# Vacuum hexapod positioning stage

**Who needs it and why**
- Laboratories that align heavy samples and optics inside a vacuum chamber, in six axes, without opening it.
- Several are waiting. The first units must be in their chambers within months, and their findings will change the later ones.
- Volume: 10 a year.

**What it must do**
- Carry a centred payload of 150 kg (1500 N), plus 400 N sideways, anywhere in its travels.
- Travels, one axis at a time: X and Y 350 mm each, Z 80 mm, tilts 40° each, turn about the vertical 100°.
- Speed in a straight line: 2.5 mm/s.
- Repeatability: ±5 µm.
- Hold the payload when power fails, and know its pose at switch-on without moving.

**Size and mass**
- Base within a 520 mm circle; 450 mm high at most when lowest.
- 30 kg at most, so that two people can lift it in.
- A clear opening of 130 mm in the platform, for parts that hang below the payload.

**Environment**
- 10⁻³ to 10⁻⁹ mbar; 5 to 120 °C, bake-out included.
- Lab staff re-grease the actuators in place with hand tools.

**What it fits**
- A flat, closed chamber floor. Along three axes 120° apart: M6 threads 177 mm out and 74 mm to each side. On two of these axes: a 6 mm dowel 182 mm out and 24 mm to the same side.
- Payload plate: six M6 on a 186 mm circle, 18° to each side of three directions midway between the floor's axes; two 5 mm dowels on the same circle, on two of those directions.
- 42 V controller outside the chamber. Feedthroughs take 15-way D plugs, up to 1.5 m away along the floor.

**Maker**
- An instrument firm with machining, grinding, sheet metal, welding and printing at hand, and suppliers of castings, mouldings, heat treatment, motion parts and vacuum electrics.

## Design

## Six struts inside 450 mm

The sideways travel sets the strut length, and the height limit fights it. I put the lower joints 117 mm out and 93 mm to each side of three axes, and the upper ones 108 mm out and 35 mm to each side. Joint centres are 305 mm apart when retracted, with 100 mm of stroke.

The longest reach in a single axis is 175 mm in Y, with the platform lifted 20 mm: √(233² + 9² + 319²) = 395 mm, or 90 mm of stroke. Lifting straight up by 80 mm takes 79 mm.

On level seats that strut would lean 36° inward, and its partner 20° outward. The foot joint meets metal at 35°. I therefore slope every seat 10° toward the middle of its pair, which changes the two angles to 26° and 30°. The base becomes six facets.

## Where the drive goes

Gearhead, motor, brake and encoder are 87.5 mm long in line. A fork below them would be the simplest foot. But the drive's end lies 35 mm below the present pivot, and a fork like the upper one needs 36 mm more. The stage would grow by about 70 mm, to 478 mm. To get back to 450 mm, the pivot would have to sit 27 mm above the floor, and sole plate and pivot block alone take 30 mm.

So the drive hangs through a gimbal ring, into a pit in the base. The ring is 420 stainless at 44 HRC, because at most 7.5 mm of metal is left under its bearing seats.

## A slide outside a fixed column

A rod sliding out of a tube keeps the force on the axis. It needs either a rubbing guide, which wears and sticks in vacuum, or a special hollow spline. I use a fixed column with two standard 9 mm profile rails at ±55°, and a slide on four carriages around it.

The screw hangs from a thrust bearing at the column's top, so a load that presses on the strut pulls the screw and cannot buckle it. The price is that slide and head carry the force beside the axis. I estimate up to 0.3 mm of elastic give at 2500 N, which the motor's encoder does not see. It should repeat, but that must be measured.

## Force at each strut

In the middle the payload asks 1500 / 6 / 0.98 = 255 N of each strut. At the rim of the travels I estimate 2.1 kN, and 2.95 kN with the side load.

The motor gives 18 mN m at 0.51 A. Through 62:1 at 74% that is 0.826 N m. A 1 mm lead at 70% turns it into 2π × 0.826 × 0.70 / 0.001 = 3600 N. A motor rated for 14 mN m would give 2800 N, 5% too little for the side load. A 2 mm lead would give 1800 N, too little for the payload alone. At 9300 rpm the strut moves 2.5 mm/s.

For 10 s the motor could take 1.45 A, which gives 10.5 kN. A fixed limit in each amplifier holds the strut to 4 kN, but screw and bearings must bear the 10.5 kN in case it fails. I know of no ball nut with so fine a lead, 20 mm across, that bears this. A recirculating roller screw 8x1 comes nearest, at 11 kN static. That is only 5% above a peak with estimated losses, so its supplier must confirm it for the measured peak. The needle thrust cages bear 15.5 kN.

Rolling screws drive back, so each motor has a spring-applied brake. Its 0.03 N m is 1.86 N m at the screw, against 2950 × 0.001 / 2π = 0.47 N m from the load. A batteryless multiturn encoder gives each strut's length at switch-on.

## Forty-eight equal pivots

Each strut has four hinge axes with two bearings each. All 48 use the same needle bearing (8 x 15 x 12 mm), hard trunnion, bronze washer and split cap. Half the peak is 5.25 kN, against 7.6 kN static. At the trunnion's root that force bends by 5250 × 6.3 / 50 = 660 MPa, so the trunnion is bearing steel 100Cr6, hardened, ground and chromed.

Play would spoil repeatability. Each cap is skimmed to its own block for 0.01 to 0.02 mm of grip on the bearing, and each washer is ground to its measured gap. This is slow handwork, bearable at ten stages a year.

A swivel in the head, on two more thrust cages, lets the upper joint turn about the strut.

## Metal that can be cut next week

At 10 a year, with changes expected, nothing justifies a mould or a die. Structural pieces are milled or turned; flat ones are laser-cut. Base, sole plate and platform are 6061, and the first two are hollowed to save weight. Pivot blocks, columns, slides and forks are 7075 for strength. Head and swivel shaft are hardened 420. The cross is phosphor bronze, which does not gall on steel threads and holds no zinc.

Milling asks for rounded pocket corners and for faces that can be laid level. Sloping seats and wings are cut on an angle plate.

## No trapped air, no loose wires

The pieces we make are bare metal, but for the trunnions' chrome. Socket screws are vented and silvered, and blind dowel holes breathe through grooves or holes. Grease is a vacuum type.

Two braided cables arch from each strut to a 15-way plug in the base's well, with slack for the joints' swing. Six leads of 2 m leave through a duct 64 mm wide and 7.5 mm high under the sole plate, since the floor is closed. The amplifiers stay outside.

Two limit switches guard each strut 0.6 mm past its stroke, and hard stops stand 2 mm past it.

## Building and greasing it

Base and sole plate are joined first, then connectors, leads and pillow blocks fitted. Each strut is built on the bench: screw and thrust bearing, drive, gimbal, rails, slide, then head and upper joint. The nut's screws are tightened last at full stroke, where the thrust bearing centres the nut. Struts are capped into their blocks, a jig holds the upper forks, and the platform is dowelled and screwed on. Then the stage is calibrated and baked.

A window under a small cover plate reaches the screw, and ports in the slide open beside the rails.

## Check against the brief

- Travels: met, one axis at a time from a suitable height; X and Y need 6 to 30 mm of lift.
- Payload of 1500 N: met by estimate, 2.1 kN against 3.6 kN, with its centre near the platform's face. Taller payloads are to be tested.
- Added 400 N sideways: met by estimate, 2.95 kN at the rim against 3.6 kN, provided that the motor is good for 18 mN m at 9300 rpm. The supplier must still confirm that a vacuum motor of this size can bear it. With 14 mN m only the 10 s reserve would cover the side load.
- Speed: 2.5 mm/s at the strut and no less at the platform, so just met if the supplier confirms 9300 rpm under load.
- Repeatability: to be tested. Each kelvin lengthens 305 mm of aluminium by 7 µm, so a correction for heat must be worked out.
- Power failure and pose at switch-on: met.
- Base: met, 460 mm circle. Height: met, 408 mm. Opening: met, 146 mm.
- Mass: met, 24 kg by adding up the links. The first unit must be weighed.
- Vacuum and temperature range: not yet met at 120 °C, the rest to be tested; the grease and the zinc in 7075 are the main doubts. At 120 °C aluminium seats outgrow their bearings by 15 × 100 × 0.000013 = 0.02 mm, all their grip, so that fit must be revised.
- Greasing in place: met for the screws; to be tested for the carriages, through the ports beside their rails. Pivots and swivels must be opened. The screws' thrust bearings have no grease port yet, and need one.
- Floor: met, M6 at 177 and 74 mm, dowels at 182 and 24 mm. Payload plate: met, six M6 at 18° and two 5 mm dowels on 186 mm. Supply: open. 42 V suits the motors, but the buyers must be asked if their controller also gives 24 V for the brakes and 5 V for encoders and switches, and if each of its amplifiers can have the fixed limit of about 0.56 A. Feedthroughs: met, with 2 m leads.
- First units within months: not shown; delivery times of gearmotors and roller screws must be asked for.

The peak force of 10.5 kN is a fault, not a working load. Ring and head come near yield there by my estimate, and the stage must then be recalibrated. At large swings the peak would do worse. At 30° half the force runs along the pivot: 5250 × 18 / 5 = 19 kN on two M4 screws that yield near 10 kN. At working loads they see about 3.5 kN each. The controller must limit force by pose and exclude singular poses. Should that fail, a foot could tear loose and drop the payload, so each amplifier also has a fixed current limit, meant to keep these screws below yield. With the foot at its stop of 35°, a pulling strut loads the two screws with 18 / 5 × sin 35° + cos 35° / 2 = 2.5 times its force, which leaves 10 / 2.5 = 4 kN. That has no margin: stronger screws, with their threads in the base, or a wider block must be worked out before release. The limit cuts the 10 s reserve to that, at about 0.56 A. The drive's losses are estimates, so the current must be set from measured force before release. Screw and bearings stay sized for 10.5 kN in case the limit fails. After a run into the hard stops at that force, the rails need checking.

design.py (build123d, millimetres) builds the pieces and their assembly, and ends with product, the parts list, where each made piece names the folder of its shop programs. Its other words: bodies: what moves as one, the first standing still; joins: how the copies of a body hold; joints: a tree, each at 0 in the pose drawn; loops: pins that close a linkage; couples: gears, screws, belts and cables; followers: pushed along until they touch; cables: drawn only; order: each copy with the way it comes from, and how far; show: about six seconds of the product at work; stands: false if it is held, hung or bolted down; mounted: what a wall, door or bench holds; carries: the load of its use; yearly: how many are made in a year; spec: the ratings, loads, sizes and flows of such a product; drives: what moves each axis; tools: tool points with their payload; unit: two parts of one bought reducer or screw; tolerances: datums, sizes and fits that matter, by piece. Part 1 of 3:

FILE: design.py
"""Vacuum hexapod: six screw-driven struts between a faceted base and an open platform."""

import math

from build123d import *


# ---------------------------------------------------------------- layout
# A pair of struts has its own frame: u (x) outward through the base's flat, v (y) along it.
PAIRS = (-60, 60, 180)
SEAT_TILT = 10  # every joint seat leans toward the middle of its pair
FOOT_U, FOOT_V = 117, 93  # lower joint centres
TOP_U, TOP_V = 108, 35  # upper joint centres
STRUT = 305  # between joint centres, retracted
STROKE, OVERRUN = 100, 2  # hard stops lie OVERRUN past each end
LEAD = 1  # of the roller screw
GIMBAL_SWING, FOOT_SWING, ROD_FORK_SWING, TOP_FORK_SWING = 42, 35, 59, 39
FIT, PRESS = 0.03, 0.03  # off the shaft for a running or locating fit; on it for a press fit
LEAD_IN = 0.4
DOWEL_FLOAT = 1.5  # the second dowel of a pair only clocks: its slot is so much longer than wide
DOWEL_PRESS = 0.02  # a hole that holds its m6 dowel is reamed so much under size
DOWEL_VENT_W, DOWEL_VENT_DEPTH = 2, 0.5  # a groove in the joint face lets the air out of a dowel's blind holes

# size: pitch, clearance hole, counterbore, head diameter, key
METRIC = {
    2: (0.4, 2.4, 4.4, 3.8, 1.5),
    2.5: (0.45, 2.9, 6, 4.5, 2),
    3: (0.5, 3.4, 6, 5.5, 2.5),
    4: (0.7, 4.5, 8, 7, 3),
    5: (0.8, 5.5, 9, 8.5, 4),
    6: (1, 6.6, 11, 10, 5),
    8: (1.25, 9, 15, 13, 6),
}

# ---------------------------------------------------------------- base
SOLE_T, SEAM = 12, 0.6
BASE_FLAT, BASE_ARC, BASE_ARC_R, BASE_CORNER_R = 200, 223, 300, 28
FLAT_RIM_Z, ARC_RIM_Z, BEVEL = 16, 27, 30
VALLEY_Z, BASE_BLANK_Z = 20, 52
WELL_D = 130
PIT_X, PIT_Y, PIT_R, PIT_Z = 35, 32, 9, -34  # room for gimbal and motor, from the joint centre
SUMP_D, SUMP_Z = 34, -38.5  # in each pit, for the end of the drive
MOUNT_U, MOUNT_V, MOUNT_Z = 177, 74, 19  # six counterbored holes, right through, for the chamber's M6
VALLEY_SCREW_U, VALLEY_SCREW_Z = 188, 15
BASE_DOWEL_D, BASE_DOWEL_L, BASE_DOWEL_R, BASE_DOWEL_ANGLE, BASE_DOWEL_DEPTH = 6, 12, 204, 142, 7
MOUNT_DOWEL_U = 182  # two 6 H7 holes for the chamber
BASE_SCREW_R, BASE_SCREW_ANGLE, BASE_SCREW_Z, BASE_THREAD = 200, 15, 6.5, 12.5  # from below
SOLE_FLOOR, SOLE_RIM, SOLE_RIB, SOLE_HUB_R, SOLE_POCKET_R = 3.5, 32, 12, 74, 11
# Each ridge is hollowed from below, inside and outside of its two pits; both hollows breathe into the sole plate's pockets
INNER_HOLLOW_X, INNER_HOLLOW_Z, OUTER_HOLLOW_X, OUTER_HOLLOW_Z = (71, 152), 23, 160, 28
OUTER_HOLLOW_W, HOLLOW_RIM, HOLLOW_R = 84, 12, 8.5
VENT_W, VENT_DEPTH, VENT_ANGLES, UNDER_VENT_DEPTH = 6, 3, range(30, 360, 60), 1
HATCH_D, LEDGE_Z = 112, 7  # room under the connector plate
DUCT_ANGLE, DUCT_W, DUCT_H = 120, 64, 7.5  # the leads' way out, under the back of the sole plate
LEAD_D, LEAD_LANES, LEAD_NIP = 4.5, (-26, -8.4, -2.8, 2.8, 8.4, 26), 0.3
CLAMP_U, CLAMP_W, CLAMP_L, CLAMP_Z, CLAMP_SCREW_V, CLAMP_SEAT_Z = 208, 10, 62, 0.5, 17, 3.4
PANEL_D, PANEL_T, PANEL_SCREW_R, PANEL_VENT_D, PANEL_SLOT_W = 129, 3, 60, 45, 5.5
SOCKET_R, SOCKET_ANGLE = 44, 30
DSUB_FLANGE, DSUB_HOLES, DSUB_TAPER = (39.2, 12.5, 0.8), 33.3, 80  # IEC 60807-3 shell DA
DSUB_REAR, DSUB_CUTOUT = (27.5, 10.7, 3), (28.8, 11.4, 3.3)  # its rear shell and its panel cut-out: length, width, corner radius
POST_H, PLUG_FLANGE_T, PLUG_H, HOOD_W, HOOD_Z = 5.5, 2.5, 10, 18, 3.6

# ---------------------------------------------------------------- pivots, all 48 alike
# The bearing has the sizes of NK 8/12, and is full of needles. Its journal is graded to it, gripped in its seat, for 0 to 0.004 of preload; 7.6 kN static, for 5.3 kN at most.
JOURNAL_D, NEEDLE_D, NEEDLE_W, NEEDLE_INSET, CHEEK_T = 8, 15, 12, 1.2, 10
THRUST_D, WASHER_T, WASHER_EDGE, COLLAR_T = 20, 1.5, 0.3, 1.5  # a bronze washer on the bearing runs on the trunnion's collar
STUB_D, STUB_L, STUB_PITCH, STUB_EDGE, STUB_RELIEF_D, STUB_RELIEF_L = 8, 7.5, 0.75, 0.5, 6.9, 1.5
STUB_PILOT_L, STUB_MOUTH_D, STUB_MOUTH = 1.5, 9, 2
JOURNAL_EDGE, JOURNAL_ROOT_R, TRUNNION_KEY, TRUNNION_KEY_DEPTH, TRUNNION_BORE = 0.5, 0.4, 4, 4, 2
CHEEK_W, CAP_SCREW_X, CAP_SEAT_Z, CAP_H, CAP_THREAD, CAP_NOTCH_W = 28, 11, 6, 11.5, 7.5, 6
SEAT_NIP = 0.02  # a seat is so much smaller than its bearing, with the cap tight on its block
PIVOT_H = 18  # lower joint centre above its facet
PILLOW_W, PILLOW_TOE, PILLOW_NECK = 46, 3, 4
PILLOW_SCREW_X, PILLOW_SEAT_Z = 18, -13
PILLOW_DOWEL_X, PILLOW_DOWEL_D, PILLOW_DOWEL_L, PILLOW_DOWEL_DEPTH = 7, 3, 10, 5.5
GIMBAL_IN, GIMBAL_SIDE_T, GIMBAL_H, GIMBAL_R, GIMBAL_IN_R = 24, 7, 15, 8, 5.5
GIMBAL_RELIEF = 3  # under the window, so that the column meets a lug before the drive meets the ring
LUG_W, LUG_H, LUG_CHAMFER = 18, 8, 3
FORK_IN, FORK_FLOOR, FORK_CORNER, FORK_R, FORK_EDGE = 22, 11, 7, 5.5, 0.8
FORK_HOLE_D, FORK_HOLE_Z = 2, -16
ROD_FORK_H, ROD_FORK_KNEE, ROD_FORK_FOOT = 45, 26, 20
TOP_FORK_H, TOP_FORK_KNEE, TOP_FORK_FOOT = 36, 8, 26
TOP_FORK_SCREW_X, TOP_FORK_SCREW_Y, TOP_FORK_GRIP = 12, 8, 7
TOP_DOWEL_Y, TOP_DOWEL_D, TOP_DOWEL_L, TOP_DOWEL_IN, TOP_VENT_D = 8, 4, 16, 7, 2.5
KEEPER_D, KEEPER_L, KEEPER_THREAD, KEEPER_SEAT_D, KEEPER_SEAT = 5, 5, 7, 6, 14.5  # the set screw over each dowel
CROSS_W, CROSS_H, CROSS_R, CROSS_BORE = 18, 24, 5.5, 14

# ---------------------------------------------------------------- strut: z from the lower joint centre, x outward
COLUMN_D, COLUMN_FLAT, COLUMN_FOOT_Z, COLUMN_TOP_Z, NECK_D, NECK_H = 32, 15, -8, 218, 27, 13
HUB_Z, HUB_W, HUB_STEP_X = 14, 17, 14
MOTOR_BORE, MOTOR_Z, FLANGE_T, FLANGE_GRIP, FLANGE_NOTCH_W, FLANGE_NOTCH_Z = 26.5, 52.5, 7, 4, 4, 3.5
PASSAGE_D, PASSAGE_Z, DRILL_LIP = 21, 208, 20  # the nut's way, drilled from the foot
SLOT_W, SLOT_X, SLOT_Z, SLOT_R = 16, 5, (53.5, 212.5), 3.2
# Screw and swivel alike turn between two needle thrust cages AXK 0619, one on each side of a web, on races AS 0619 and LS 0619
BEARING_BORE, BEARING_D, BEARING_PLAY, CAGE_T, RACE_T, BACKING_T = 6, 19, 0.1, 2, 1, 2.75
BEARING_ROOM_D, BUSH_D, BUSH_L, BUSH_PLAY = 19.3, 8, 4, 0.07  # a bush in the web centres the shaft, and its press fit takes up part of its play
THRUST_SPIGOT, THRUST_WEB, THRUST_SCREW_R, THRUST_THREAD, THRUST_CAP_HOLE = 2.5, 5, 11.6, 6, 2.2
LOCK_PITCH, LOCKNUT_FLATS, LOCKNUT_H, LOCK_RELIEF_D, LOCK_RELIEF_L = 0.75, 12, 5, 4.8, 1.5
KEY_HOLE_D = 2.5  # in the thrust cap, behind the slide, for the key of the locknut's grub screw
GEARHEAD_D, GEARHEAD_L, GEARHEAD_PILOT, GEARHEAD_SCREW_R = 26, 35.5, 13, 10  # three stages
MOTOR_D, MOTOR_L, TAIL_D, BRAKE_L, ENCODER_L = 25, 28, 22, 12, 12
SHAFT_D, SHAFT_FLAT, SHAFT_L = 6, 2.5, 9
COUPLING_D, COUPLING_HUB_D, COUPLING_HUB_L, COUPLING_L, COUPLING_SCREW = 15, 12, 6.5, 17, 3
SCREW_D, SCREW_COLLAR_D, SCREW_COLLAR_T = 8, 18.6, 3
NUT_Z, NUT_D, NUT_L, NUT_PAD_X, NUT_PAD_W, NUT_THREAD = 74.5, 20, 31, 12.5, 8, 4.6
CARRIER_W, CARRIER_KEY, CARRIER_SCREWS, CARRIER_PITCH = 14, 2.5, 4, 8
LOCK_WASHER_T = 0.5
FLANGE_SCREW_X, BRACKET_SCREW_X = -2.5, -3.5  # in the column's side flats

# MGN9 rail and MGN9C carriage
RAIL_ANGLE, RAIL_W, RAIL_H, RAIL_Z, RAIL_L, RAIL_PITCH, RAIL_SEAT = 55, 9, 6.5, 138, 160, 20, 3
RAIL_HOLES, RAIL_END, RAIL_RUNOUT, RAIL_BED, RAIL_BED_R = 8, 12, 3.5, 14.5, 3.2
CARRIAGE_W, CARRIAGE_L, CARRIAGE_H, CARRIAGE_HOLES, CARRIAGE_THREAD = 20, 28.9, 10, (15, 10), 3
CARRIAGE_Z, CARRIAGE_PITCH = 88, 29

SLIDE_Z, SLIDE_BACK, SLIDE_IN, SLIDE_W = (17, 240), 32, 20, 28
WING_T, WING_TIP, WING_ROOT, WING_SEAT, WING_END_R = 6, 11.5, -10.4, 3.5, 8
RIB_X, RIB_Z, RIB_W, CORBEL_X, CORBEL_Z = 17, 148, 36, 14.5, 221  # the back thickens inward toward the head
WING_Z, WING_FOOT_Z, WING_FOOT_R = (57, 120), 21, 9
LAND_IN, LAND_CUT_W, LAND_UNDER = 1.5, 4, 0.5  # a land where the long taper would leave the wing a feather edge
PORT_D, PORT_T, PORT_Z = 5, -11, (114, 135)  # grease ports
PIN_HOLE_D, PIN_HOLE_Z = 3, (38, 216)  # at 31 of stroke a key reaches the coupling through the lower one
BACK_SEAT_X, STOP_Z, TONGUE_SCREW_Z = 26.7, 26, 234
STOP_W, STOP_L, STOP_T, STOP_SEAT = 15, 17, 5.8, 2.5
KEY_SEAT_W, KEY_SEAT_R = 21, 2.5  # for the nut carrier
PLATE_W, PLATE_T, PLATE_R, PLATE_PLAY = 24, 1, 2.5, 0.3
COVER_Z, COVER_L, COVER_SCREW = 113.5, 83, 3.5
LABEL_Z, LABEL_L = 64, 14
WINDOW_Z, WINDOW_L, WINDOW_W = 131, 28, 10  # to grease the screw
COVER_VENT_W, COVER_VENT_DEPTH = 4, 1  # under the cover plate, from the carrier screws to the window
FLAG_Z, FLAG_OUT, FLAG_T, FLAG_SCREW, FLAG_THREAD, FLAG_BEND, FLAG_BEND_R = 88, 28, 1, 4, 5, 3.6, 1
LOBE_Z, LOBE_H, LOBE_FLAT, LOBE_RAMP = 84, 5, 4, 30

# V4 subminiature switch: x from the line of its holes. It opens with the hump of its lever at 10.7, and has 1.2 of overtravel.
SWITCH_L, SWITCH_T, SWITCH_CASE, SWITCH_HOLES = 19.8, 6.4, (-2.9, 6.7), 9.5
LEVER_PIVOT, LEVER_L, LEVER_W, LEVER_T, LEVER_SWING, HUMP_X, HUMP_R = (8, 0, -7.5), 15.8, 3.6, 0.3, (-3.8, 12), 1.2, 1.3
SWITCH_X, SWITCH_INSET = -12, 4  # each switch opens 0.6 past its end of the stroke, and is 0.7 further in at the hard stop
BRACKET_T, BRACKET_X, BRACKET_Z, BRACKET_SCREWS, BRACKET_TRAVEL, BRACKET_SEAT = 8, (-15, 0.3), (-10, 32), (16, 26), 1, 3.5
BLOCK_X, BLOCK_Z, BLOCK_T, BLOCK_SEAT, BLOCK_CABLES_Z = (-11, 0.5), (44, 68), 11, 8, (50, 59)
PEG_D, PEG_L, PEG_Z, FERRULE_D, FERRULE_L, FERRULE_LANE = 2.5, 1.5, 64, 6, 3, 5

HEAD_Z, HEAD_D, HEAD_T, HEAD_FILLET, HEAD_SCREW_X, HEAD_SCREW_Y, HEAD_SEAT = 245, 38, 10, 5.5, 22, 7.5, 5.5
HEAD_WEB, HEAD_ROOT_R, HEAD_THREAD = 7, 1, 16.5
TONGUE_W, TONGUE_L, TONGUE_PLAY, TONGUE_SEAT_R = 7, 12, 0.2, 2.2
RETAINER_T, RETAINER_SCREW_R, RETAINER_FLAT = 6, 14.5, 13.4
SWIVEL_D, SWIVEL_T, SWIVEL_SCREW_X, SWIVEL_SCREW_Y, SWIVEL_GRIP = 36, 4, 10, 7, 6
PILOT_D, PILOT_L = 8, 4

# ---------------------------------------------------------------- platform: z from the upper joint centres
PLATFORM_Z, PLATFORM_T, PLATFORM_EDGE = 29, 25, 1.5
PLATFORM_SIDE, PLATFORM_SIDE_R, PLATFORM_LOBE_R, PLATFORM_BORE = 116, 350, 65, 146
PLATFORM_WALL_U = 93.5
LOAD_HOLE_R, LOAD_HOLE_ANGLE, LOAD_THREAD, LOAD_DOWEL_D = 93, 18, 12, 5  # six M6 and two 5 H7 holes


def sin(angle):
    return math.sin(math.radians(angle))


def cos(angle):
    return math.cos(math.radians(angle))


def tan(angle):
    return math.tan(math.radians(angle))


def polar(radius, angle):
    return radius * cos(angle), radius * sin(angle)


FOOT_Z = VALLEY_Z + FOOT_V * tan(SEAT_TILT) + PIVOT_H / cos(SEAT_TILT)
TOP_Z = FOOT_Z + math.sqrt(STRUT**2 - (FOOT_U - TOP_U) ** 2 - (FOOT_V - TOP_V) ** 2)
GIMBAL_X, GIMBAL_Y = GIMBAL_IN + CHEEK_T, GIMBAL_IN + GIMBAL_SIDE_T
PIVOT_GAP = WASHER_T + COLLAR_T
HUB_X, CROSS_X, PILLOW_IN = GIMBAL_IN - PIVOT_GAP, FORK_IN - PIVOT_GAP, GIMBAL_Y + PIVOT_GAP
FORK_OUT, JOURNAL_END = FORK_IN + CHEEK_T, PIVOT_GAP - NEEDLE_INSET + NEEDLE_W
SEAT_D, WASHER_BORE, STUB_PILOT_D, BASE_DOWEL_TIGHT_D = NEEDLE_D - SEAT_NIP, NEEDLE_D - PRESS, STUB_MOUTH_D - 0.01, BASE_DOWEL_D - DOWEL_PRESS
STUB_THREAD_Z = -STUB_PILOT_L - STUB_RELIEF_L
SWIVEL_JOURNAL_D, LOCK_THREAD_D = BEARING_BORE - 0.01, BEARING_BORE - 0.02
RECESS_W, RECESS_Z = PLATE_W + 2 * PLATE_PLAY, (LABEL_Z - LABEL_L / 2 - PLATE_PLAY, COVER_Z + COVER_L / 2 + PLATE_PLAY)
WING_IN = RAIL_BED + CARRIAGE_H
WING_OUT = WING_IN + WING_T
WING_SPAN = WING_OUT * sin(RAIL_ANGLE) + WING_TIP * cos(RAIL_ANGLE) + 0.5
HEAD_FOOT_Z = SLIDE_Z[1] - HEAD_Z
ROD_FORK_Z = STRUT - ROD_FORK_H
THRUST_Z = COLUMN_TOP_Z - THRUST_SPIGOT  # underside of the thrust cap's web
SCREW_COLLAR_Z = THRUST_Z - 2 * RACE_T - CAGE_T
THRUST_NUT_Z = THRUST_Z + THRUST_WEB + RACE_T + CAGE_T + BACKING_T
SWIVEL_NUT_Z = HEAD_Z - RACE_T - CAGE_T - BACKING_T
PASSAGE_END_Z = PASSAGE_Z + (PASSAGE_D - BEARING_ROOM_D) / 2 * tan(DRILL_LIP)
COUPLING_Z = MOTOR_Z + SHAFT_L - COUPLING_HUB_L
KEY_Z = NUT_Z + NUT_L / 2  # middle of roller nut and nut carrier
KEY_L = 2 * (SLOT_Z[1] - STROKE - OVERRUN - KEY_Z)  # the carrier's top is the outer hard stop
CARRIER_BACK, BRAKE_Z = SLIDE_IN + CARRIER_KEY, MOTOR_Z - GEARHEAD_L - MOTOR_L
DUCT = Rot(0, 0, DUCT_ANGLE)
STOP_ENDS = (HUB_Z + OVERRUN, HUB_Z + OVERRUN + STOP_L)
LOBE_HALF = LOBE_FLAT / 2 + LOBE_H / tan(LOBE_RAMP)
PANEL_Z = LEDGE_Z + PANEL_T
SIDES = (-1, 1)
CENTRED_UP, CENTRED_DOWN = (Align.CENTER, Align.CENTER, Align.MIN), (Align.CENTER, Align.CENTER, Align.MAX)


# ---------------------------------------------------------------- frames and patterns
def facing(normal, points, x_dir=None):
    """Places whose z points along normal: out of the face that is drilled."""
    return [Plane(point, x_dir=x_dir, z_dir=normal).location for point in points]


def seat(pair, side, u, v, z):
    """A joint's seat: x outward, z leaning toward the middle of the pair."""
    return Rot(0, 0, pair) * Pos(u, side * v, z) * Rot(side * SEAT_TILT, 0, 0)


def wing(side):
    """The frame of one rail: z square to the column's flat, y along the strut, x across the rail."""
    return Plane((0, 0, 0), x_dir=(-side * sin(RAIL_ANGLE), cos(RAIL_ANGLE), 0), z_dir=(*polar(1, side * RAIL_ANGLE), 0)).location


def on_wing(across, out, side=1):
    """x and y of the point that lies `out` from the strut's axis, `across` toward the wing's tip."""
    return out * cos(RAIL_ANGLE) - across * sin(RAIL_ANGLE), side * (out * sin(RAIL_ANGLE) + across * cos(RAIL_ANGLE))


def cheeks(inside, turn):
    """The middles of two facing bearing seats: y outward along the pivot, z toward the cap."""
    return [Rot(0, 0, turn + half) * Pos(0, inside + CHEEK_T / 2, 0) for half in (0, 180)]


def spread(x, y, z=0):
    return [(i * x, j * y, z) for i in SIDES for j in SIDES]


FOOT_SEATS = [seat(pair, side, FOOT_U, FOOT_V, FOOT_Z) for pair in PAIRS for side in SIDES]
TOP_SEATS = [seat(pair, side, TOP_U, TOP_V, 0) for pair in PAIRS for side in SIDES]
PILLOWS, GIMBAL_CHEEKS, FORK_CHEEKS = cheeks(PILLOW_IN, 0), cheeks(GIMBAL_IN, -90), cheeks(FORK_IN, -90)
CROSS_ARMS = [*FORK_CHEEKS, *cheeks(FORK_IN, 0)]
ALONG_Y, OVER = Rot(-90, 0, 0), Rot(180, 0, 0)
INSIDE_CHEEK = ALONG_Y * Pos(0, 0, -CHEEK_T / 2)
TRUNNION = INSIDE_CHEEK * Pos(0, 0, -PIVOT_GAP)
HANGING = OVER * Rot(0, 0, 90)  # the platform fork hangs across the rod fork
CAP_SCREWS = [Pos(side * CAP_SCREW_X, 0, 0) for side in SIDES]
PILLOW_SCREWS = [Pos(side * PILLOW_SCREW_X, 0, 0) for side in SIDES]
PILLOW_DOWELS = [Pos(side * PILLOW_DOWEL_X, 0, -PIVOT_H) for side in SIDES]
MOUNTS = [Rot(0, 0, pair) * Pos(MOUNT_U, side * MOUNT_V, MOUNT_Z) for pair in PAIRS for side in SIDES]
MOUNT_DOWELS = [Rot(0, 0, pair) * Pos(MOUNT_DOWEL_U, 2 * SOLE_RIB, SOLE_T) for pair in PAIRS[:2]]
BASE_SCREWS = [Rot(0, 0, pair + 180 + side * BASE_SCREW_ANGLE) * Pos(BASE_SCREW_R, 0, BASE_SCREW_Z) * OVER for pair in PAIRS for side in SIDES]
CLAMP_SCREWS = [Pos(0, side * CLAMP_SCREW_V, CLAMP_SEAT_Z) * OVER for side in SIDES]
CLAMP = DUCT * Pos(CLAMP_U, 0, 0)
VALLEY_SCREWS = [Rot(0, 0, pair) * Pos(VALLEY_SCREW_U, 0, VALLEY_SCREW_Z) for pair in PAIRS]
BASE_DOWELS = [Pos(*polar(BASE_DOWEL_R, -side * BASE_DOWEL_ANGLE), SOLE_T) for side in SIDES]
BASE_DOWEL_VENTS = [Rot(0, 0, -side * BASE_DOWEL_ANGLE) * Pos(BASE_DOWEL_R, 0) for side in SIDES]
PANEL_SCREWS = [Pos(*polar(PANEL_SCREW_R, pair), PANEL_Z) for pair in PAIRS]
SOCKETS = [Rot(0, 0, pair + side * SOCKET_ANGLE) * Pos(SOCKET_R, 0, PANEL_Z) * Rot(0, 0, 90) for pair in PAIRS for side in SIDES]
# Each socket's lead leaves toward the middle, but for the two that flank the duct
SOCKET_BODIES = [place * Rot(0, 0, 180 * ((DUCT.inverse() * place).position.X > SOCKET_R / 2)) for place in SOCKETS]
POSTS = [Pos(side * DSUB_HOLES / 2, 0, 0) for side in SIDES]
GEARHEAD_SCREWS = [Rot(0, 0, angle) * Pos(GEARHEAD_SCREW_R, 0) for angle in (60, 180, 300)]
THRUST_SCREWS = [Pos(*polar(THRUST_SCREW_R, angle + 22.5)) for angle in range(0, 360, 45)]
# The faces of each web, with z toward their needles: first the side of the shaft's collar, then the side of its locknut
THRUST_FACES = [Pos(0, 0, THRUST_Z) * OVER, Pos(0, 0, THRUST_Z + THRUST_WEB)]
SWIVEL_FACES = [Pos(0, 0, HEAD_Z + HEAD_WEB), Pos(0, 0, HEAD_Z) * OVER]
RETAINER_SCREWS = [Pos(*polar(RETAINER_SCREW_R, angle)) for angle in range(45, 360, 90)]
SWIVEL_SCREWS = [Pos(point) for point in spread(SWIVEL_SCREW_X, SWIVEL_SCREW_Y)]
HEAD_SCREWS = [Pos(HEAD_SCREW_X, side * HEAD_SCREW_Y, SLIDE_Z[1]) for side in SIDES]
TOP_FORK_SCREWS = [Pos(point) * OVER for point in spread(TOP_FORK_SCREW_X, TOP_FORK_SCREW_Y, -TOP_FORK_H)]
TOP_DOWELS = [Pos(0, side * TOP_DOWEL_Y, -TOP_FORK_H) * OVER for side in SIDES]
RAIL_SCREWS = [Pos(0, RAIL_L / 2 - RAIL_END - k * RAIL_PITCH, 0) for k in range(RAIL_HOLES)]
RAILS = [wing(side) * Pos(0, RAIL_Z, RAIL_BED) for side in SIDES]
CARRIAGES = [wing(side) * Pos(0, CARRIAGE_Z + end * CARRIAGE_PITCH / 2, RAIL_BED) for side in SIDES for end in SIDES]
CARRIAGE_SCREWS = [Pos(point) for point in spread(CARRIAGE_HOLES[0] / 2, CARRIAGE_HOLES[1] / 2, CARRIAGE_H)]
FLANGE_SCREWS = [facing((0, side, 0), [(FLANGE_SCREW_X, side * COLUMN_FLAT, MOTOR_Z + FLANGE_T / 2)])[0] for side in SIDES]
PEG = facing((0, 1, 0), [(FLANGE_SCREW_X, COLUMN_FLAT, PEG_Z)])[0]
CARRIER_SCREW_Z = [KEY_Z + (k - (CARRIER_SCREWS - 1) / 2) * CARRIER_PITCH for k in range(CARRIER_SCREWS)]
SET_SCREW_Z = (COUPLING_Z + COUPLING_SCREW, COUPLING_Z + COUPLING_L - COUPLING_SCREW)
SWITCH_Z = (LOBE_Z + SWITCH_INSET, LOBE_Z + STROKE - SWITCH_INSET)
BRACKETS = [Pos(0, COLUMN_FLAT, z) for z in SWITCH_Z]
BRACKET_BOLTS = facing((0, 1, 0), [(BRACKET_SCREW_X, 0, z) for z in BRACKET_SCREWS])
SWITCH_SCREWS = facing((0, 1, 0), [(SWITCH_X, BRACKET_T, side * SWITCH_HOLES / 2) for side in SIDES])
SWITCHES = [place * Pos(SWITCH_X, BRACKET_T + SWITCH_T / 2, 0) * Rot(flip, 0, 0) for place, flip in zip(BRACKETS, (180, 0))]
FLAG = Plane((*on_wing(WING_TIP, FLAG_OUT), FLAG_Z), x_dir=(0, 0, 1), z_dir=(*on_wing(1, 0), 0)).location
FLAG_KNEE = Pos(LOBE_Z - FLAG_Z, -FLAG_BEND, FLAG_T + FLAG_BEND_R)
FLAG_BLADE = FLAG_KNEE * Rot(-RAIL_ANGLE, 0, 0) * Pos(0, 0, -FLAG_T - FLAG_BEND_R)
FLAG_SCREWS = [Pos(side * FLAG_SCREW, 0, 0) for side in SIDES]
COVER_SCREWS = [Pos(point) for point in spread(PLATE_W / 2 - COVER_SCREW, COVER_L / 2 - COVER_SCREW)]


def on_back(x, z):
    """A place on the slide's back: z outward, y along the strut."""
    return Plane((x, 0, z), x_dir=(0, 1, 0), z_dir=(1, 0, 0)).location


COVER, LABEL = on_back(SLIDE_BACK - PLATE_T, COVER_Z), on_back(SLIDE_BACK - PLATE_T, LABEL_Z)
KEY_HOLE = on_back(NECK_D / 2, THRUST_NUT_Z + LOCKNUT_H / 2 - COLUMN_TOP_Z)


def within(*levels):
    """Every place of each pattern inside every place of the one before."""
    places = [Location()]
    for level in levels:
        places = [outer * inner for outer in places for inner in (level if isinstance(level, list) else [level])]
    return places


# ---------------------------------------------------------------- holes, each down the z of the current places
def drilled(d, depth):
    Cylinder(d / 2, depth, align=CENTRED_DOWN, mode=Mode.SUBTRACT)


def lead_in(d):
    Cone(d / 2, d / 2 + LEAD_IN, LEAD_IN, align=CENTRED_DOWN, mode=Mode.SUBTRACT)


def reamed(d, depth, blind=False):
    """H7 with a lead-in; a blind one is drilled deeper than the reamer goes."""
    drilled(d, depth)
    lead_in(d)
    if blind:
        drilled(d - 0.2, depth + 1)


def dowel_slot(place, d, depth, turn):
    with BuildSketch(Plane(place)) as slot:
        SlotCenterToCenter(DOWEL_FLOAT, d, rotation=turn)
    extrude(slot.sketch, depth, dir=-Plane(place).z_dir, mode=Mode.SUBTRACT)


def tapped(size, depth):
    """A blind thread, with three pitches of core hole under it."""
    pitch = METRIC[size][0]
    drilled(size, depth)
    drilled(size - pitch, depth + 3 * pitch)


def screw_hole(size, depth, sunk=0):
    """Clearance under the face that the head bears on, and `sunk` of counterbore over it."""
    drilled(METRIC[size][1], depth)
    if sunk:
        Cylinder(METRIC[size][2] / 2, sunk, align=CENTRED_UP, mode=Mode.SUBTRACT)


def turned(*outline):
    """A solid of revolution about z from (diameter, z) corners."""
    with BuildSketch(Plane.XZ) as section:
        Polygon(*[(d / 2, z) for d, z in outline], align=None)
    revolve(section.sketch, Axis.Z)


def mirrored(*half):
    """The corners of an outline that is symmetric about its second axis."""
    return [*half, *[(-x, y) for x, y in reversed(half)]]


# ---------------------------------------------------------------- base
def base_outline(inset=0):
    with BuildSketch() as outline:
        RegularPolygon(BASE_FLAT - inset, 3, major_radius=False)
        for pair in PAIRS:
            with Locations(Rot(0, 0, pair) * Pos(BASE_ARC_R - BASE_ARC, 0)):
                Circle(BASE_ARC_R - inset, mode=Mode.INTERSECT)
        if inset < BASE_CORNER_R:
            fillet(outline.vertices(), BASE_CORNER_R - inset)
    return outline.sketch


def make_sole_plate():
    """Carries the base. Its pockets and screw holes breathe through grooves into the well, and the leads leave under its back."""
    with BuildPart() as part:
        extrude(base_outline(), SOLE_T)
        chamfer(part.edges().group_by(Axis.Z)[-1], SEAM)
        with BuildSketch(Plane.XY.offset(SOLE_T)) as pockets:
            add(base_outline(SOLE_RIM))
            Circle(SOLE_HUB_R, mode=Mode.SUBTRACT)
            for pair in PAIRS:
                Rectangle(3 * BASE_FLAT, SOLE_RIB, rotation=pair, mode=Mode.SUBTRACT)
            fillet(pockets.vertices(), SOLE_POCKET_R)
        extrude(amount=SOLE_FLOOR - SOLE_T, mode=Mode.SUBTRACT)
        with BuildSketch(Plane.XY.offset(SOLE_T)):
            with Locations(*[Rot(0, 0, angle) * Pos(SOLE_HUB_R, 0) for angle in VENT_ANGLES]):
                Rectangle(2 * SOLE_RIB, VENT_W)
            with Locations(*within(MOUNT_DOWELS, Pos(-SOLE_RIB, 0, -SOLE_T))):
                Rectangle(2 * SOLE_RIB, VENT_W / 2)
        extrude(amount=-VENT_DEPTH, mode=Mode.SUBTRACT)
        with BuildSketch(Plane.XY.offset(SOLE_T)):
            with Locations(*BASE_DOWEL_VENTS):
                Rectangle(SOLE_RIB, DOWEL_VENT_W, align=(Align.MAX, Align.CENTER))
        extrude(amount=-DOWEL_VENT_DEPTH, mode=Mode.SUBTRACT)
        with BuildSketch():
            with Locations(*within(BASE_SCREWS, Pos(0, 0, BASE_SCREW_Z), OVER)):
                Rectangle(BASE_SCREW_R, VENT_W, align=(Align.MAX, Align.CENTER))
        extrude(amount=UNDER_VENT_DEPTH, mode=Mode.SUBTRACT)
        with Locations(DUCT):
            Box(BASE_ARC_R, DUCT_W, DUCT_H, align=(Align.MIN, Align.CENTER, Align.MIN), mode=Mode.SUBTRACT)
        with Locations((0, 0, SOLE_T)):
            drilled(WELL_D, SOLE_T - LEDGE_Z)
            drilled(HATCH_D, SOLE_T)
        for d, places in ((METRIC[6][1], MOUNTS), (4, VALLEY_SCREWS), (3, PANEL_SCREWS), (3, within(CLAMP, CLAMP_SCREWS))):
            with Locations(*[(place.position.X, place.position.Y, SOLE_T) for place in places]):
                drilled(d, SOLE_T)
        with Locations(*BASE_SCREWS):
            screw_hole(6, SOLE_T, sunk=SOLE_T)
        with Locations(*BASE_DOWELS):
            reamed(BASE_DOWEL_TIGHT_D, BASE_DOWEL_L / 2, blind=True)
        with Locations(*MOUNT_DOWELS):
            reamed(BASE_DOWEL_D, SOLE_T)
    return part.part


def make_lead_clamp():
    """Presses the six leads against the roof of the duct"""
    with BuildPart() as part:
        with Locations((0, 0, CLAMP_Z)):
            Box(CLAMP_W, CLAMP_L, DUCT_H - CLAMP_Z, align=CENTRED_UP)
        with Locations(*[(0, lane, DUCT_H) for lane in LEAD_LANES]):
            Box(CLAMP_W, LEAD_D, LEAD_D - LEAD_NIP, align=CENTRED_DOWN, mode=Mode.SUBTRACT)
        with Locations(*CLAMP_SCREWS):
            screw_hole(3, DUCT_H, sunk=DUCT_H)
    return part.part


def base_blank():
    """The base before its facets are cut: a plate with a bevelled rim."""
    rise = BASE_BLANK_Z - SOLE_T
    with BuildPart() as part:
        extrude(Plane.XY.offset(SOLE_T) * base_outline(), rise)
        chamfer(part.edges().group_by(Axis.Z)[0], SEAM)
        for pair in PAIRS:
            turn = Rot(0, 0, pair)
            with Locations(Pos(*polar(BASE_ARC_R - BASE_ARC, pair), ARC_RIM_Z - rise) * turn):
                Cone(BASE_ARC_R + rise / tan(BEVEL), BASE_ARC_R - rise / tan(BEVEL), 2 * rise, align=CENTRED_UP, mode=Mode.INTERSECT)
            split(bisect_by=Plane(turn * Pos(BASE_FLAT, 0, FLAT_RIM_Z) * Rot(0, BEVEL, 0)), keep=Keep.BOTTOM)
    return part.part


def hollows():
    """The outlines of the two pockets under the ridge that lies along x, each with the height of its roof."""
    with BuildSketch() as inner:
        near, apex = INNER_HOLLOW_X
        Polygon((near, (apex - near) * tan(30)), (near, (near - apex) * tan(30)), (apex, 0), align=None)
        fillet(inner.vertices(), HOLLOW_R)
    with BuildSketch() as outer:
        half = OUTER_HOLLOW_W / 2
        knee = OUTER_HOLLOW_X + half * tan(30)
        Polygon((OUTER_HOLLOW_X, 0), (knee, -half), (BASE_ARC, -half), (BASE_ARC, half), (knee, half), align=None)
        add(base_outline(HOLLOW_RIM), mode=Mode.INTERSECT)
        fillet([corner for corner in outer.vertices() if abs(corner.Y) > 1 or corner.X < knee], HOLLOW_R)
    return (inner.sketch, INNER_HOLLOW_Z), (outer.sketch, OUTER_HOLLOW_Z)


def make_base():
    """Six facets, each square to its strut at mid stroke, inside a bevelled rim."""
    rise = BASE_BLANK_Z - SOLE_T
    with BuildPart() as part:
        add(base_blank())
        for pair in PAIRS:
            with BuildSketch(Plane(Rot(0, 0, pair) * Plane.YZ.location)):
                Polygon((0, VALLEY_Z), *[(side * BASE_ARC_R, VALLEY_Z + BASE_ARC_R * tan(SEAT_TILT)) for side in (1, -1)], align=None)
            extrude(amount=BASE_ARC, mode=Mode.SUBTRACT)
        with Locations((0, 0, BASE_BLANK_Z)):
            drilled(WELL_D, rise)
        with BuildSketch(*[Plane(place * Pos(0, 0, PIT_Z)) for place in FOOT_SEATS]):
            RectangleRounded(2 * PIT_X, 2 * PIT_Y, PIT_R)
        extrude(amount=-PIT_Z, mode=Mode.SUBTRACT)
        with Locations(*within(FOOT_SEATS, Pos(0, 0, PIT_Z))):
            drilled(SUMP_D, PIT_Z - SUMP_Z)
        for outline, roof in hollows():
            with BuildSketch(*[Plane(Rot(0, 0, pair + 180) * Pos(0, 0, SOLE_T)) for pair in PAIRS]):
                add(outline)
            extrude(amount=roof - SOLE_T, mode=Mode.SUBTRACT)
        with Locations(*within(FOOT_SEATS, PILLOWS, PILLOW_SCREWS, Pos(0, 0, -PIVOT_H))):
            tapped(4, 8.5)
        with Locations(*within(FOOT_SEATS, PILLOWS, PILLOW_DOWELS)):
            reamed(PILLOW_DOWEL_D, PILLOW_DOWEL_L / 2, blind=True)
        for size, places in ((6, MOUNTS), (4, VALLEY_SCREWS)):
            with Locations(*places):
                screw_hole(size, SOLE_T, sunk=rise)
        with Locations(*within(BASE_SCREWS, Pos(0, 0, BASE_SCREW_Z - SOLE_T))):
            tapped(6, BASE_THREAD)
        with Locations(BASE_DOWELS[0] * OVER):
            reamed(BASE_DOWEL_D, BASE_DOWEL_DEPTH, blind=True)
        dowel_slot(BASE_DOWELS[1] * OVER, BASE_DOWEL_D, BASE_DOWEL_DEPTH, 90)
    return part.part


def d_shape(length, width, radius):
    """A D-sub outline, by its sizes over the rounded corners."""
    with BuildSketch() as outline:
        Trapezoid(length + 2 * radius * (1 / tan(DSUB_TAPER / 2) - 1), width, DSUB_TAPER)
        fillet(outline.vertices(), radius)
    return outline.sketch


def make_connector_plate():
    """Holds one DA-15 socket for each strut. The far plug of each lead drops through the middle, and the lead slides along a slot to its place"""
    flat = Pos(0, 0, -LEDGE_Z)
    with BuildPart() as part:
        Cylinder(PANEL_D / 2, PANEL_T, align=CENTRED_UP)
        with BuildSketch(*[Plane(place) for place in within(flat, SOCKET_BODIES)]):
            add(d_shape(*DSUB_CUTOUT))
        extrude(amount=-PANEL_T, mode=Mode.SUBTRACT)
        with Locations(*within(flat, SOCKETS)):
            Box(PANEL_SLOT_W, SOCKET_R, PANEL_T, align=(Align.CENTER, Align.MIN, Align.MAX), mode=Mode.SUBTRACT)
        with Locations((0, 0, PANEL_T)):
            drilled(PANEL_VENT_D, PANEL_T)
        with Locations(*within(flat, SOCKETS, POSTS)):
            drilled(3, PANEL_T)
        with Locations(*within(flat, PANEL_SCREWS)):
            screw_hole(3, PANEL_T)
    return part.part


# ---------------------------------------------------------------- joints
def bearing_seats(places):
    """The half bores for needle bearings, and the threads of their caps."""
    with Locations(*within(places, ALONG_Y, Pos(0, 0, CHEEK_T / 2))):
        reamed(SEAT_D, CHEEK_T)
    with Locations(*within(places, CAP_SCREWS)):
        tapped(3, CAP_THREAD)


def trunnion_holes(places, depth):
    """M8x0.75, bored at the mouth for the trunnion's pilot."""
    with Locations(*within(places, TRUNNION)):
        drilled(STUB_D, depth)
        reamed(STUB_MOUTH_D, STUB_MOUTH)


def head_notches(x, z, width):
    """Flat seats for two screw heads in a sloping top, open to both ends."""
    with BuildSketch(Plane.XY.offset(z)) as notches:
        with Locations(*[(side * (x + width), 0) for side in SIDES]):
            SlotCenterToCenter(2 * width, width)
    extrude(notches.sketch, PIVOT_H, mode=Mode.SUBTRACT)


def make_bearing_cap():
    """Seats on its block, metal to metal, round a needle bearing: on pillow blocks, gimbal rings and forks alike. Skimmed to its own block's gauged seat."""
    half = CHEEK_W / 2
    with BuildPart() as part:
        with BuildSketch(Plane.XZ):
            with BuildLine():
                Polyline((-half, CAP_SEAT_Z + 1), (-half, 0), (half, 0), (half, CAP_SEAT_Z + 1))
                ThreePointArc((half, CAP_SEAT_Z + 1), (0, CAP_H), (-half, CAP_SEAT_Z + 1))
            make_face()
        extrude(amount=CHEEK_T / 2, both=True)
        with Locations(ALONG_Y * Pos(0, 0, CHEEK_T / 2)):
            reamed(SEAT_D, CHEEK_T)
        head_notches(CAP_SCREW_X, CAP_SEAT_Z, CAP_NOTCH_W)
        with Locations(*within(CAP_SCREWS, Pos(0, 0, CAP_SEAT_Z))):
            screw_hole(3, CAP_SEAT_Z)
    return part.part


def make_pillow_block():
    with BuildPart() as part:
        with BuildSketch(Plane.XZ):
            Polygon(*mirrored((PILLOW_W / 2, -PIVOT_H), (PILLOW_W / 2, PILLOW_TOE - PIVOT_H), (CHEEK_W / 2, -PILLOW_NECK), (CHEEK_W / 2, 0)), align=None)
        extrude(amount=CHEEK_T / 2, both=True)
        fillet([edge for edge in part.edges().filter_by(Axis.Y) if abs(edge.center().Z + PILLOW_NECK) < 0.01], 5.5)
        bearing_seats([Location()])
        head_notches(PILLOW_SCREW_X, PILLOW_SEAT_Z, 7.4)
        with Locations(*within(PILLOW_SCREWS, Pos(0, 0, PILLOW_SEAT_Z))):
            screw_hole(4, PIVOT_H)
        with Locations(PILLOW_DOWELS[0] * OVER):
            reamed(PILLOW_DOWEL_D, PILLOW_DOWEL_DEPTH, blind=True)
        dowel_slot(PILLOW_DOWELS[1] * OVER, PILLOW_DOWEL_D, PILLOW_DOWEL_DEPTH, 0)
        with Locations(*PILLOW_DOWELS):
            Box(DOWEL_VENT_W, CHEEK_T, DOWEL_VENT_DEPTH, align=(Align.CENTER, Align.MAX, Align.MIN), mode=Mode.SUBTRACT)
    return part.part


def make_gimbal_ring():
    """Swings on its own trunnions about y, and carries the column's about x. Hardened to 44 HRC for the thin bridges under its seats, and ground."""
    with BuildPart() as part:
        with BuildSketch():
            RectangleRounded(2 * GIMBAL_X, 2 * GIMBAL_Y, GIMBAL_R)
        extrude(amount=-GIMBAL_H)
        with BuildSketch(Plane.XZ) as lug:
            Rectangle(LUG_W, LUG_H, align=(Align.CENTER, Align.MIN))
            chamfer(lug.vertices().group_by(Axis.Y)[-1], LUG_CHAMFER)
        extrude(amount=GIMBAL_Y, both=True)
        with BuildSketch():
            RectangleRounded(2 * GIMBAL_IN, 2 * GIMBAL_IN, GIMBAL_IN_R)
        extrude(amount=GIMBAL_H, both=True, mode=Mode.SUBTRACT)
        chamfer(part.faces().sort_by(Axis.Z)[0].inner_wires()[0].edges(), GIMBAL_RELIEF)
        bearing_seats(GIMBAL_CHEEKS)
        trunnion_holes(PILLOWS, GIMBAL_SIDE_T)
    return part.part


def make_trunnion():
    """A stud, screwed home with 9 N m: its pilot centres it, and its collar takes the bending and the thrust. Hard and ground but for the thread."""
    journal, end = JOURNAL_D, JOURNAL_END
    with BuildPart() as part:
        turned(
            (TRUNNION_BORE, -STUB_L), (STUB_D - 2 * STUB_EDGE, -STUB_L), (STUB_D, STUB_EDGE - STUB_L), (STUB_D, STUB_THREAD_Z),
            (STUB_RELIEF_D, STUB_THREAD_Z), (STUB_RELIEF_D, -STUB_PILOT_L), (STUB_PILOT_D, -STUB_PILOT_L), (STUB_PILOT_D, 0), (THRUST_D, 0), (THRUST_D, COLLAR_T),
            (journal, COLLAR_T), (journal, end - JOURNAL_EDGE), (journal - 2 * JOURNAL_EDGE, end), (TRUNNION_BORE, end),
        )
        fillet(part.edges().filter_by(GeomType.CIRCLE).filter_by_position(Axis.Z, COLLAR_T, COLLAR_T).sort_by(SortBy.RADIUS)[0], JOURNAL_ROOT_R)
        with BuildSketch(Plane.XY.offset(end)):
            RegularPolygon(TRUNNION_KEY / 2, 6, major_radius=False)
        extrude(amount=-TRUNNION_KEY_DEPTH, mode=Mode.SUBTRACT)
        with Locations((0, 0, end)):
            drilled(TRUNNION_KEY, TRUNNION_KEY_DEPTH + 1)
    return part.part


def make_thrust_washer():
    """Pressed on its bearing, so that it lies still on the cheek. Ground to the measured gap, for an axis without end play"""
    with BuildPart() as part:
        Cylinder(THRUST_D / 2, WASHER_T, align=CENTRED_UP)
        chamfer(part.edges().sort_by(Axis.Z)[-1], WASHER_EDGE)
        Hole(WASHER_BORE / 2)
    return part.part


def fork_gap(height):
    with BuildSketch() as gap:
        Rectangle(2 * FORK_IN, 2 * height)
        chamfer(gap.vertices(), FORK_CORNER)
        fillet(gap.vertices(), FORK_R)
    return gap.sketch


def fork_blank(height, knee, foot):
    """A fork with its cheeks still LUG_H + 1 too long, so that its edges can be broken without bevelling the split faces."""
    with BuildPart() as part:
        with BuildSketch(Plane.XZ):
            Polygon(*mirrored((foot, -height), (FORK_OUT, -knee), (FORK_OUT, LUG_H + 1)), align=None)
            with Locations((0, FORK_FLOOR)):
                add(fork_gap(height), mode=Mode.SUBTRACT)
        extrude(amount=CHEEK_W / 2, both=True)
        chamfer([edge for face in part.faces().filter_by(Plane.XZ) for edge in face.edges()], FORK_EDGE)
    return part.part


def make_rod_fork():
    """Sits on the swivel shaft's pilot."""
    with BuildPart() as part:
        add(fork_blank(ROD_FORK_H, ROD_FORK_KNEE, ROD_FORK_FOOT))
        split(bisect_by=Plane.XY, keep=Keep.BOTTOM)
        bearing_seats(FORK_CHEEKS)
        with Locations(on_back(FORK_OUT, FORK_HOLE_Z)):
            drilled(FORK_HOLE_D, 2 * FORK_OUT)
        with Locations(Pos(0, 0, -ROD_FORK_H) * OVER):
            reamed(PILOT_D, FORK_FLOOR)
        with Locations(*within(SWIVEL_SCREWS, Pos(0, 0, SWIVEL_GRIP - ROD_FORK_H))):
            screw_hole(4, SWIVEL_GRIP, sunk=FORK_FLOOR)
    return part.part


def make_platform_fork():
    """Dowelled and screwed under the platform."""
    with BuildPart() as part:
        add(fork_blank(TOP_FORK_H, TOP_FORK_KNEE, TOP_FORK_FOOT))
        split(bisect_by=Plane.XY, keep=Keep.BOTTOM)
        bearing_seats(FORK_CHEEKS)
        with Locations(*TOP_FORK_SCREWS):
            drilled(5, FORK_FLOOR + FORK_CORNER)
        with Locations(TOP_DOWELS[0]):
            reamed(TOP_DOWEL_D, TOP_DOWEL_IN, blind=True)
        dowel_slot(TOP_DOWELS[1], TOP_DOWEL_D, TOP_DOWEL_IN, 90)
        with Locations(*TOP_DOWELS):
            drilled(TOP_VENT_D, FORK_FLOOR)
    return part.part


def make_cross():
    """Four trunnions on two axes that meet; their holes vent into the middle."""
    with BuildPart() as part:
        with BuildSketch() as arms:
            Rectangle(2 * CROSS_X, CROSS_W)
            Rectangle(CROSS_W, 2 * CROSS_X)
            fillet([corner for corner in arms.vertices() if math.hypot(corner.X, corner.Y) < CROSS_W], CROSS_R)
            Circle(CROSS_BORE / 2, mode=Mode.SUBTRACT)
        extrude(amount=CROSS_H / 2, both=True)
        trunnion_holes(CROSS_ARMS, STUB_L + 3 * STUB_PITCH)
        with Locations(*within(CROSS_ARMS, TRUNNION)):
            drilled(STUB_D - STUB_PITCH, CROSS_X)
    return part.part

# ---------------------------------------------------------------- strut
def make_column():
    """Motor in its foot, thrust cap on its top, the screw between them, and two rails outside, each in a groove that sets it straight."""
    foot, top, floor = COLUMN_FOOT_Z, COLUMN_TOP_Z, MOTOR_Z + FLANGE_T
    with BuildPart() as part:
        turned(
            (0, foot), (COLUMN_D, foot), (COLUMN_D, top), (BEARING_ROOM_D + 2 * LEAD_IN, top), (BEARING_ROOM_D, top - LEAD_IN),
            (BEARING_ROOM_D, PASSAGE_END_Z), (PASSAGE_D, PASSAGE_Z), (PASSAGE_D, floor), (0, floor),
        )
        with BuildSketch(Plane.XY.offset(foot)):
            Rectangle(2 * HUB_X, HUB_W)
            Rectangle(2 * HUB_STEP_X, 2 * COLUMN_FLAT)
        extrude(amount=HUB_Z - foot)
        for side in SIDES:
            split(bisect_by=Plane((0, side * COLUMN_FLAT, 0), z_dir=(0, side, 0)), keep=Keep.BOTTOM)
        with BuildSketch(*[Plane(rail * Pos(0, RAIL_RUNOUT, 0)) for rail in RAILS]):
            RectangleRounded(RAIL_W + FIT, RAIL_L + 4 * RAIL_RUNOUT, RAIL_BED_R)
        extrude(amount=COLUMN_D, mode=Mode.SUBTRACT)
        with Locations(Pos(0, 0, foot) * OVER):
            reamed(MOTOR_BORE, floor - foot)
        with BuildSketch(Plane(on_back(SLOT_X, sum(SLOT_Z) / 2))):
            RectangleRounded(SLOT_W, SLOT_Z[1] - SLOT_Z[0], SLOT_R)
        extrude(amount=COLUMN_D, mode=Mode.SUBTRACT)
        trunnion_holes(GIMBAL_CHEEKS, HUB_X)
        with Locations(*within(RAILS, RAIL_SCREWS), *within(BRACKETS, BRACKET_BOLTS)):
            drilled(3, COLUMN_FLAT - 5)
        with Locations(*FLANGE_SCREWS):
            screw_hole(3, COLUMN_FLAT - 5)
        with Locations(PEG):
            drilled(PEG_D, COLUMN_FLAT - 5)
        with Locations(*within(THRUST_SCREWS, Pos(0, 0, top))):
            tapped(2, THRUST_THREAD)
    return part.part


def make_motor_flange():
    """Centres the gearhead, and is screwed into the column from both sides"""
    d = MOTOR_BORE - FIT
    with BuildPart() as part:
        turned(
            (GEARHEAD_PILOT + 2 * LEAD_IN, 0), (d, 0), (d, FLANGE_T - LEAD_IN), (d - 2 * LEAD_IN, FLANGE_T),
            (GEARHEAD_PILOT, FLANGE_T), (GEARHEAD_PILOT, LEAD_IN),
        )
        with Locations(*within(GEARHEAD_SCREWS, Pos(0, 0, FLANGE_GRIP))):
            Box(GEARHEAD_SCREW_R, METRIC[2.5][2], FLANGE_T, align=CENTRED_UP, mode=Mode.SUBTRACT)  # open seats for the heads
            screw_hole(2.5, FLANGE_GRIP)
        with Locations(*within(Pos(0, 0, -MOTOR_Z), FLANGE_SCREWS)):
            drilled(3, COLUMN_FLAT)
        with Locations((0, 0, FLANGE_NOTCH_Z)):
            Box(d, FLANGE_NOTCH_W, FLANGE_T, align=(Align.MIN, Align.CENTER, Align.MIN), mode=Mode.SUBTRACT)  # to the coupling's set screw
    return part.part


def make_thrust_cap():
    """The column's neck. Its web stands between the screw's two thrust cages, and its spigot centres it. The locknut is locked through its side."""
    spigot, web = BEARING_ROOM_D - FIT, THRUST_WEB - THRUST_SPIGOT
    with BuildPart() as part:
        turned(
            (BUSH_D, -THRUST_SPIGOT), (spigot - 0.6, -THRUST_SPIGOT), (spigot, 0.3 - THRUST_SPIGOT), (spigot, 0), (NECK_D, 0), (NECK_D, NECK_H),
            (BEARING_ROOM_D, NECK_H), (BEARING_ROOM_D, web), (BUSH_D + 2 * LEAD_IN, web), (BUSH_D, web - LEAD_IN),
        )
        with Locations(*within(THRUST_SCREWS, Pos(0, 0, NECK_H))):
            drilled(THRUST_CAP_HOLE, NECK_H)
        with Locations(KEY_HOLE):
            drilled(KEY_HOLE_D, NECK_D / 2)
    return part.part


def make_nut_carrier():
    """Keyed to roller nut and slide, and clamped between them. Ground to the measured gap, so that the nut lies on the screw's axis"""
    with BuildPart() as part:
        with BuildSketch():
            RectangleRounded(CARRIER_W, KEY_L - FIT, (CARRIER_W - SLOT_W) / 2 + SLOT_R)
        extrude(amount=NUT_PAD_X - CARRIER_KEY - CARRIER_BACK)
        chamfer(part.faces().sort_by(Axis.Z)[-1].edges(), LEAD_IN)
        with Locations((0, 0, NUT_PAD_X - CARRIER_BACK)):
            Box(2 * CARRIER_W, NUT_L + FIT, CARRIER_KEY, align=CENTRED_DOWN, mode=Mode.SUBTRACT)
        with Locations(*[(0, z - KEY_Z, 0) for z in CARRIER_SCREW_Z]):
            screw_hole(4, CARRIER_BACK)
    return part.part


def land_cut():
    """The ends of the cut that blunts a wing's long taper, as (across, z): its wall lies LAND_IN inside the edge of the wing's inner face."""
    slope = (WING_SPAN - SLIDE_W / 2) / (SLIDE_Z[1] - WING_Z[1]) / cos(RAIL_ANGLE)
    edge = (WING_SPAN - WING_IN * sin(RAIL_ANGLE)) / cos(RAIL_ANGLE)
    return [(edge - slope * (z - WING_Z[1]) - LAND_IN + LAND_CUT_W / 2, z) for z in (WING_Z[1], CORBEL_Z)]


def make_slide():
    """The moving half of a strut: two wings on four carriages, tapering to the head and to the foot."""
    low, high = SLIDE_Z
    back_y = (WING_OUT - SLIDE_BACK * cos(RAIL_ANGLE)) / sin(RAIL_ANGLE)
    half = [(SLIDE_BACK, back_y), on_wing(WING_TIP, WING_OUT), on_wing(WING_TIP, WING_IN)]
    with BuildPart() as part:
        with BuildSketch(Plane.XY.offset(low)):
            Polygon(*half, *[(x, -y) for x, y in reversed(half)], align=None)
        extrude(amount=high - low)
        with BuildSketch(Plane.YZ) as taper:
            Polygon(*mirrored((SLIDE_W / 2, low), (SLIDE_W / 2, WING_FOOT_Z), (WING_SPAN, WING_Z[0]), (WING_SPAN, WING_Z[1]), (SLIDE_W / 2, high)), align=None)
            fillet(taper.vertices().group_by(Axis.Y)[1], WING_FOOT_R)
        extrude(amount=SLIDE_BACK, mode=Mode.INTERSECT)
        for side in SIDES:
            with BuildSketch(Plane(wing(side) * Pos(side * (WING_ROOT + WING_OUT / 2), 0, WING_IN))):
                RectangleRounded(WING_OUT, 2 * CORBEL_Z, WING_END_R)
            extrude(amount=-WING_OUT, mode=Mode.SUBTRACT)
            start, end = (Vector(side * across, z) for across, z in land_cut())
            with BuildSketch(Plane(wing(side) * Pos(0, 0, WING_IN - LAND_UNDER))):
                SlotCenterPoint((start + end) / 2, end, LAND_CUT_W)
            extrude(amount=WING_T, mode=Mode.SUBTRACT)
        for floor, width, end in ((SLIDE_IN, KEY_SEAT_W, RIB_Z), (RIB_X, RIB_W, CORBEL_Z), (CORBEL_X, RIB_W, high)):
            Box(floor, width, end, align=(Align.MIN, Align.CENTER, Align.MIN), mode=Mode.SUBTRACT)

        with Locations(*within(CARRIAGES, CARRIAGE_SCREWS, Pos(0, 0, WING_T - WING_SEAT))):
            screw_hole(3, WING_T - WING_SEAT, sunk=WING_SEAT)
        with Locations(*[wing(side) * Pos(0, CARRIAGE_Z, WING_OUT) for side in SIDES]):
            drilled(PIN_HOLE_D, WING_T)
        with Locations(*[wing(side) * Pos(side * PORT_T, z, WING_OUT) for side in SIDES for z in PORT_Z]):
            drilled(PORT_D, WING_OUT)
        with Locations(*within(FLAG, FLAG_SCREWS)):
            tapped(2, FLAG_THREAD)

        with BuildSketch(Plane(on_back(SLIDE_BACK, sum(RECESS_Z) / 2))):
            RectangleRounded(RECESS_W, RECESS_Z[1] - RECESS_Z[0], PLATE_R)
        extrude(amount=-PLATE_T, mode=Mode.SUBTRACT)
        with BuildSketch(Plane(on_back(SLIDE_BACK, WINDOW_Z))):
            SlotOverall(WINDOW_L, WINDOW_W, rotation=90)
        extrude(amount=-SLIDE_BACK, mode=Mode.SUBTRACT)
        with Locations(on_back(SLIDE_BACK - PLATE_T, CARRIER_SCREW_Z[-1])):
            Box(COVER_VENT_W, WINDOW_Z - CARRIER_SCREW_Z[-1], COVER_VENT_DEPTH, align=(Align.CENTER, Align.MIN, Align.MAX), mode=Mode.SUBTRACT)
        with Locations(*within(COVER, COVER_SCREWS), LABEL):
            tapped(2, 5)
        with Locations(*[on_back(BACK_SEAT_X, z) for z in (STOP_Z, TONGUE_SCREW_Z)]):
            screw_hole(4, BACK_SEAT_X, sunk=SLIDE_BACK)
        with BuildSketch(Plane(on_back(BACK_SEAT_X, KEY_Z))):
            SlotCenterToCenter(CARRIER_SCREW_Z[-1] - CARRIER_SCREW_Z[0], METRIC[4][2], rotation=90)
        extrude(amount=SLIDE_BACK, mode=Mode.SUBTRACT)
        with Locations(*[on_back(BACK_SEAT_X, z) for z in CARRIER_SCREW_Z]):
            screw_hole(4, BACK_SEAT_X)
        with Locations(*[on_back(SLIDE_BACK, z) for z in PIN_HOLE_Z]):
            drilled(PIN_HOLE_D, SLIDE_BACK)

        with BuildSketch(Plane(on_back(SLIDE_IN, KEY_Z))):
            RectangleRounded(KEY_SEAT_W, KEY_L, KEY_SEAT_R)
        extrude(amount=CARRIER_KEY, mode=Mode.SUBTRACT)
        with BuildSketch(Plane(on_back(SLIDE_IN, STOP_ENDS[0]))):
            RectangleRounded(KEY_SEAT_W, 2 * STOP_L, KEY_SEAT_R)
        extrude(amount=STOP_SEAT, mode=Mode.SUBTRACT)
        with BuildSketch(Plane(on_back(SLIDE_IN, high))):
            RectangleRounded(TONGUE_W + TONGUE_PLAY, 2 * (TONGUE_L + TONGUE_SEAT_R + 0.5), TONGUE_SEAT_R)
        extrude(amount=-SLIDE_IN, mode=Mode.SUBTRACT)
        with Locations(*HEAD_SCREWS):
            tapped(6, HEAD_THREAD)
    return part.part


def make_cover_plate():
    with BuildPart() as part:
        with BuildSketch():
            RectangleRounded(PLATE_W, COVER_L, PLATE_R)
            with Locations(*COVER_SCREWS):
                Circle(METRIC[2][1] / 2, mode=Mode.SUBTRACT)
        extrude(amount=PLATE_T)
    return part.part


def make_type_plate():
    with BuildPart() as part:
        with BuildSketch():
            RectangleRounded(PLATE_W, LABEL_L, PLATE_R)
            Circle(METRIC[2][1] / 2, mode=Mode.SUBTRACT)
        extrude(amount=PLATE_T)
    return part.part


def make_stop_block():
    """Sits against a shoulder in the slide, and lands on the column's hub when the strut overruns inward"""
    with BuildPart() as part:
        with BuildSketch():
            with Locations((0, sum(STOP_ENDS) / 2 - STOP_Z)):
                Rectangle(STOP_W, STOP_L)
        extrude(amount=-STOP_T)
        drilled(4, STOP_T)
    return part.part


def flag_foot(bend):
    """The flat of the flag that lies on the wing's tip, as far as `bend` from its screws."""
    with BuildSketch() as foot:
        with Locations((LOBE_Z - FLAG_Z, -bend)):
            Rectangle(2 * LOBE_HALF, bend + WING_OUT - FLAG_OUT, align=(Align.CENTER, Align.MIN))
        with Locations(*FLAG_SCREWS):
            Circle(METRIC[2][1] / 2, mode=Mode.SUBTRACT)
    return foot.sketch


def flag_lobe():
    with BuildSketch() as lobe:
        Polygon(*mirrored((LOBE_FLAT / 2, -LOBE_H), (LOBE_HALF, 0)), align=None)
    return lobe.sketch
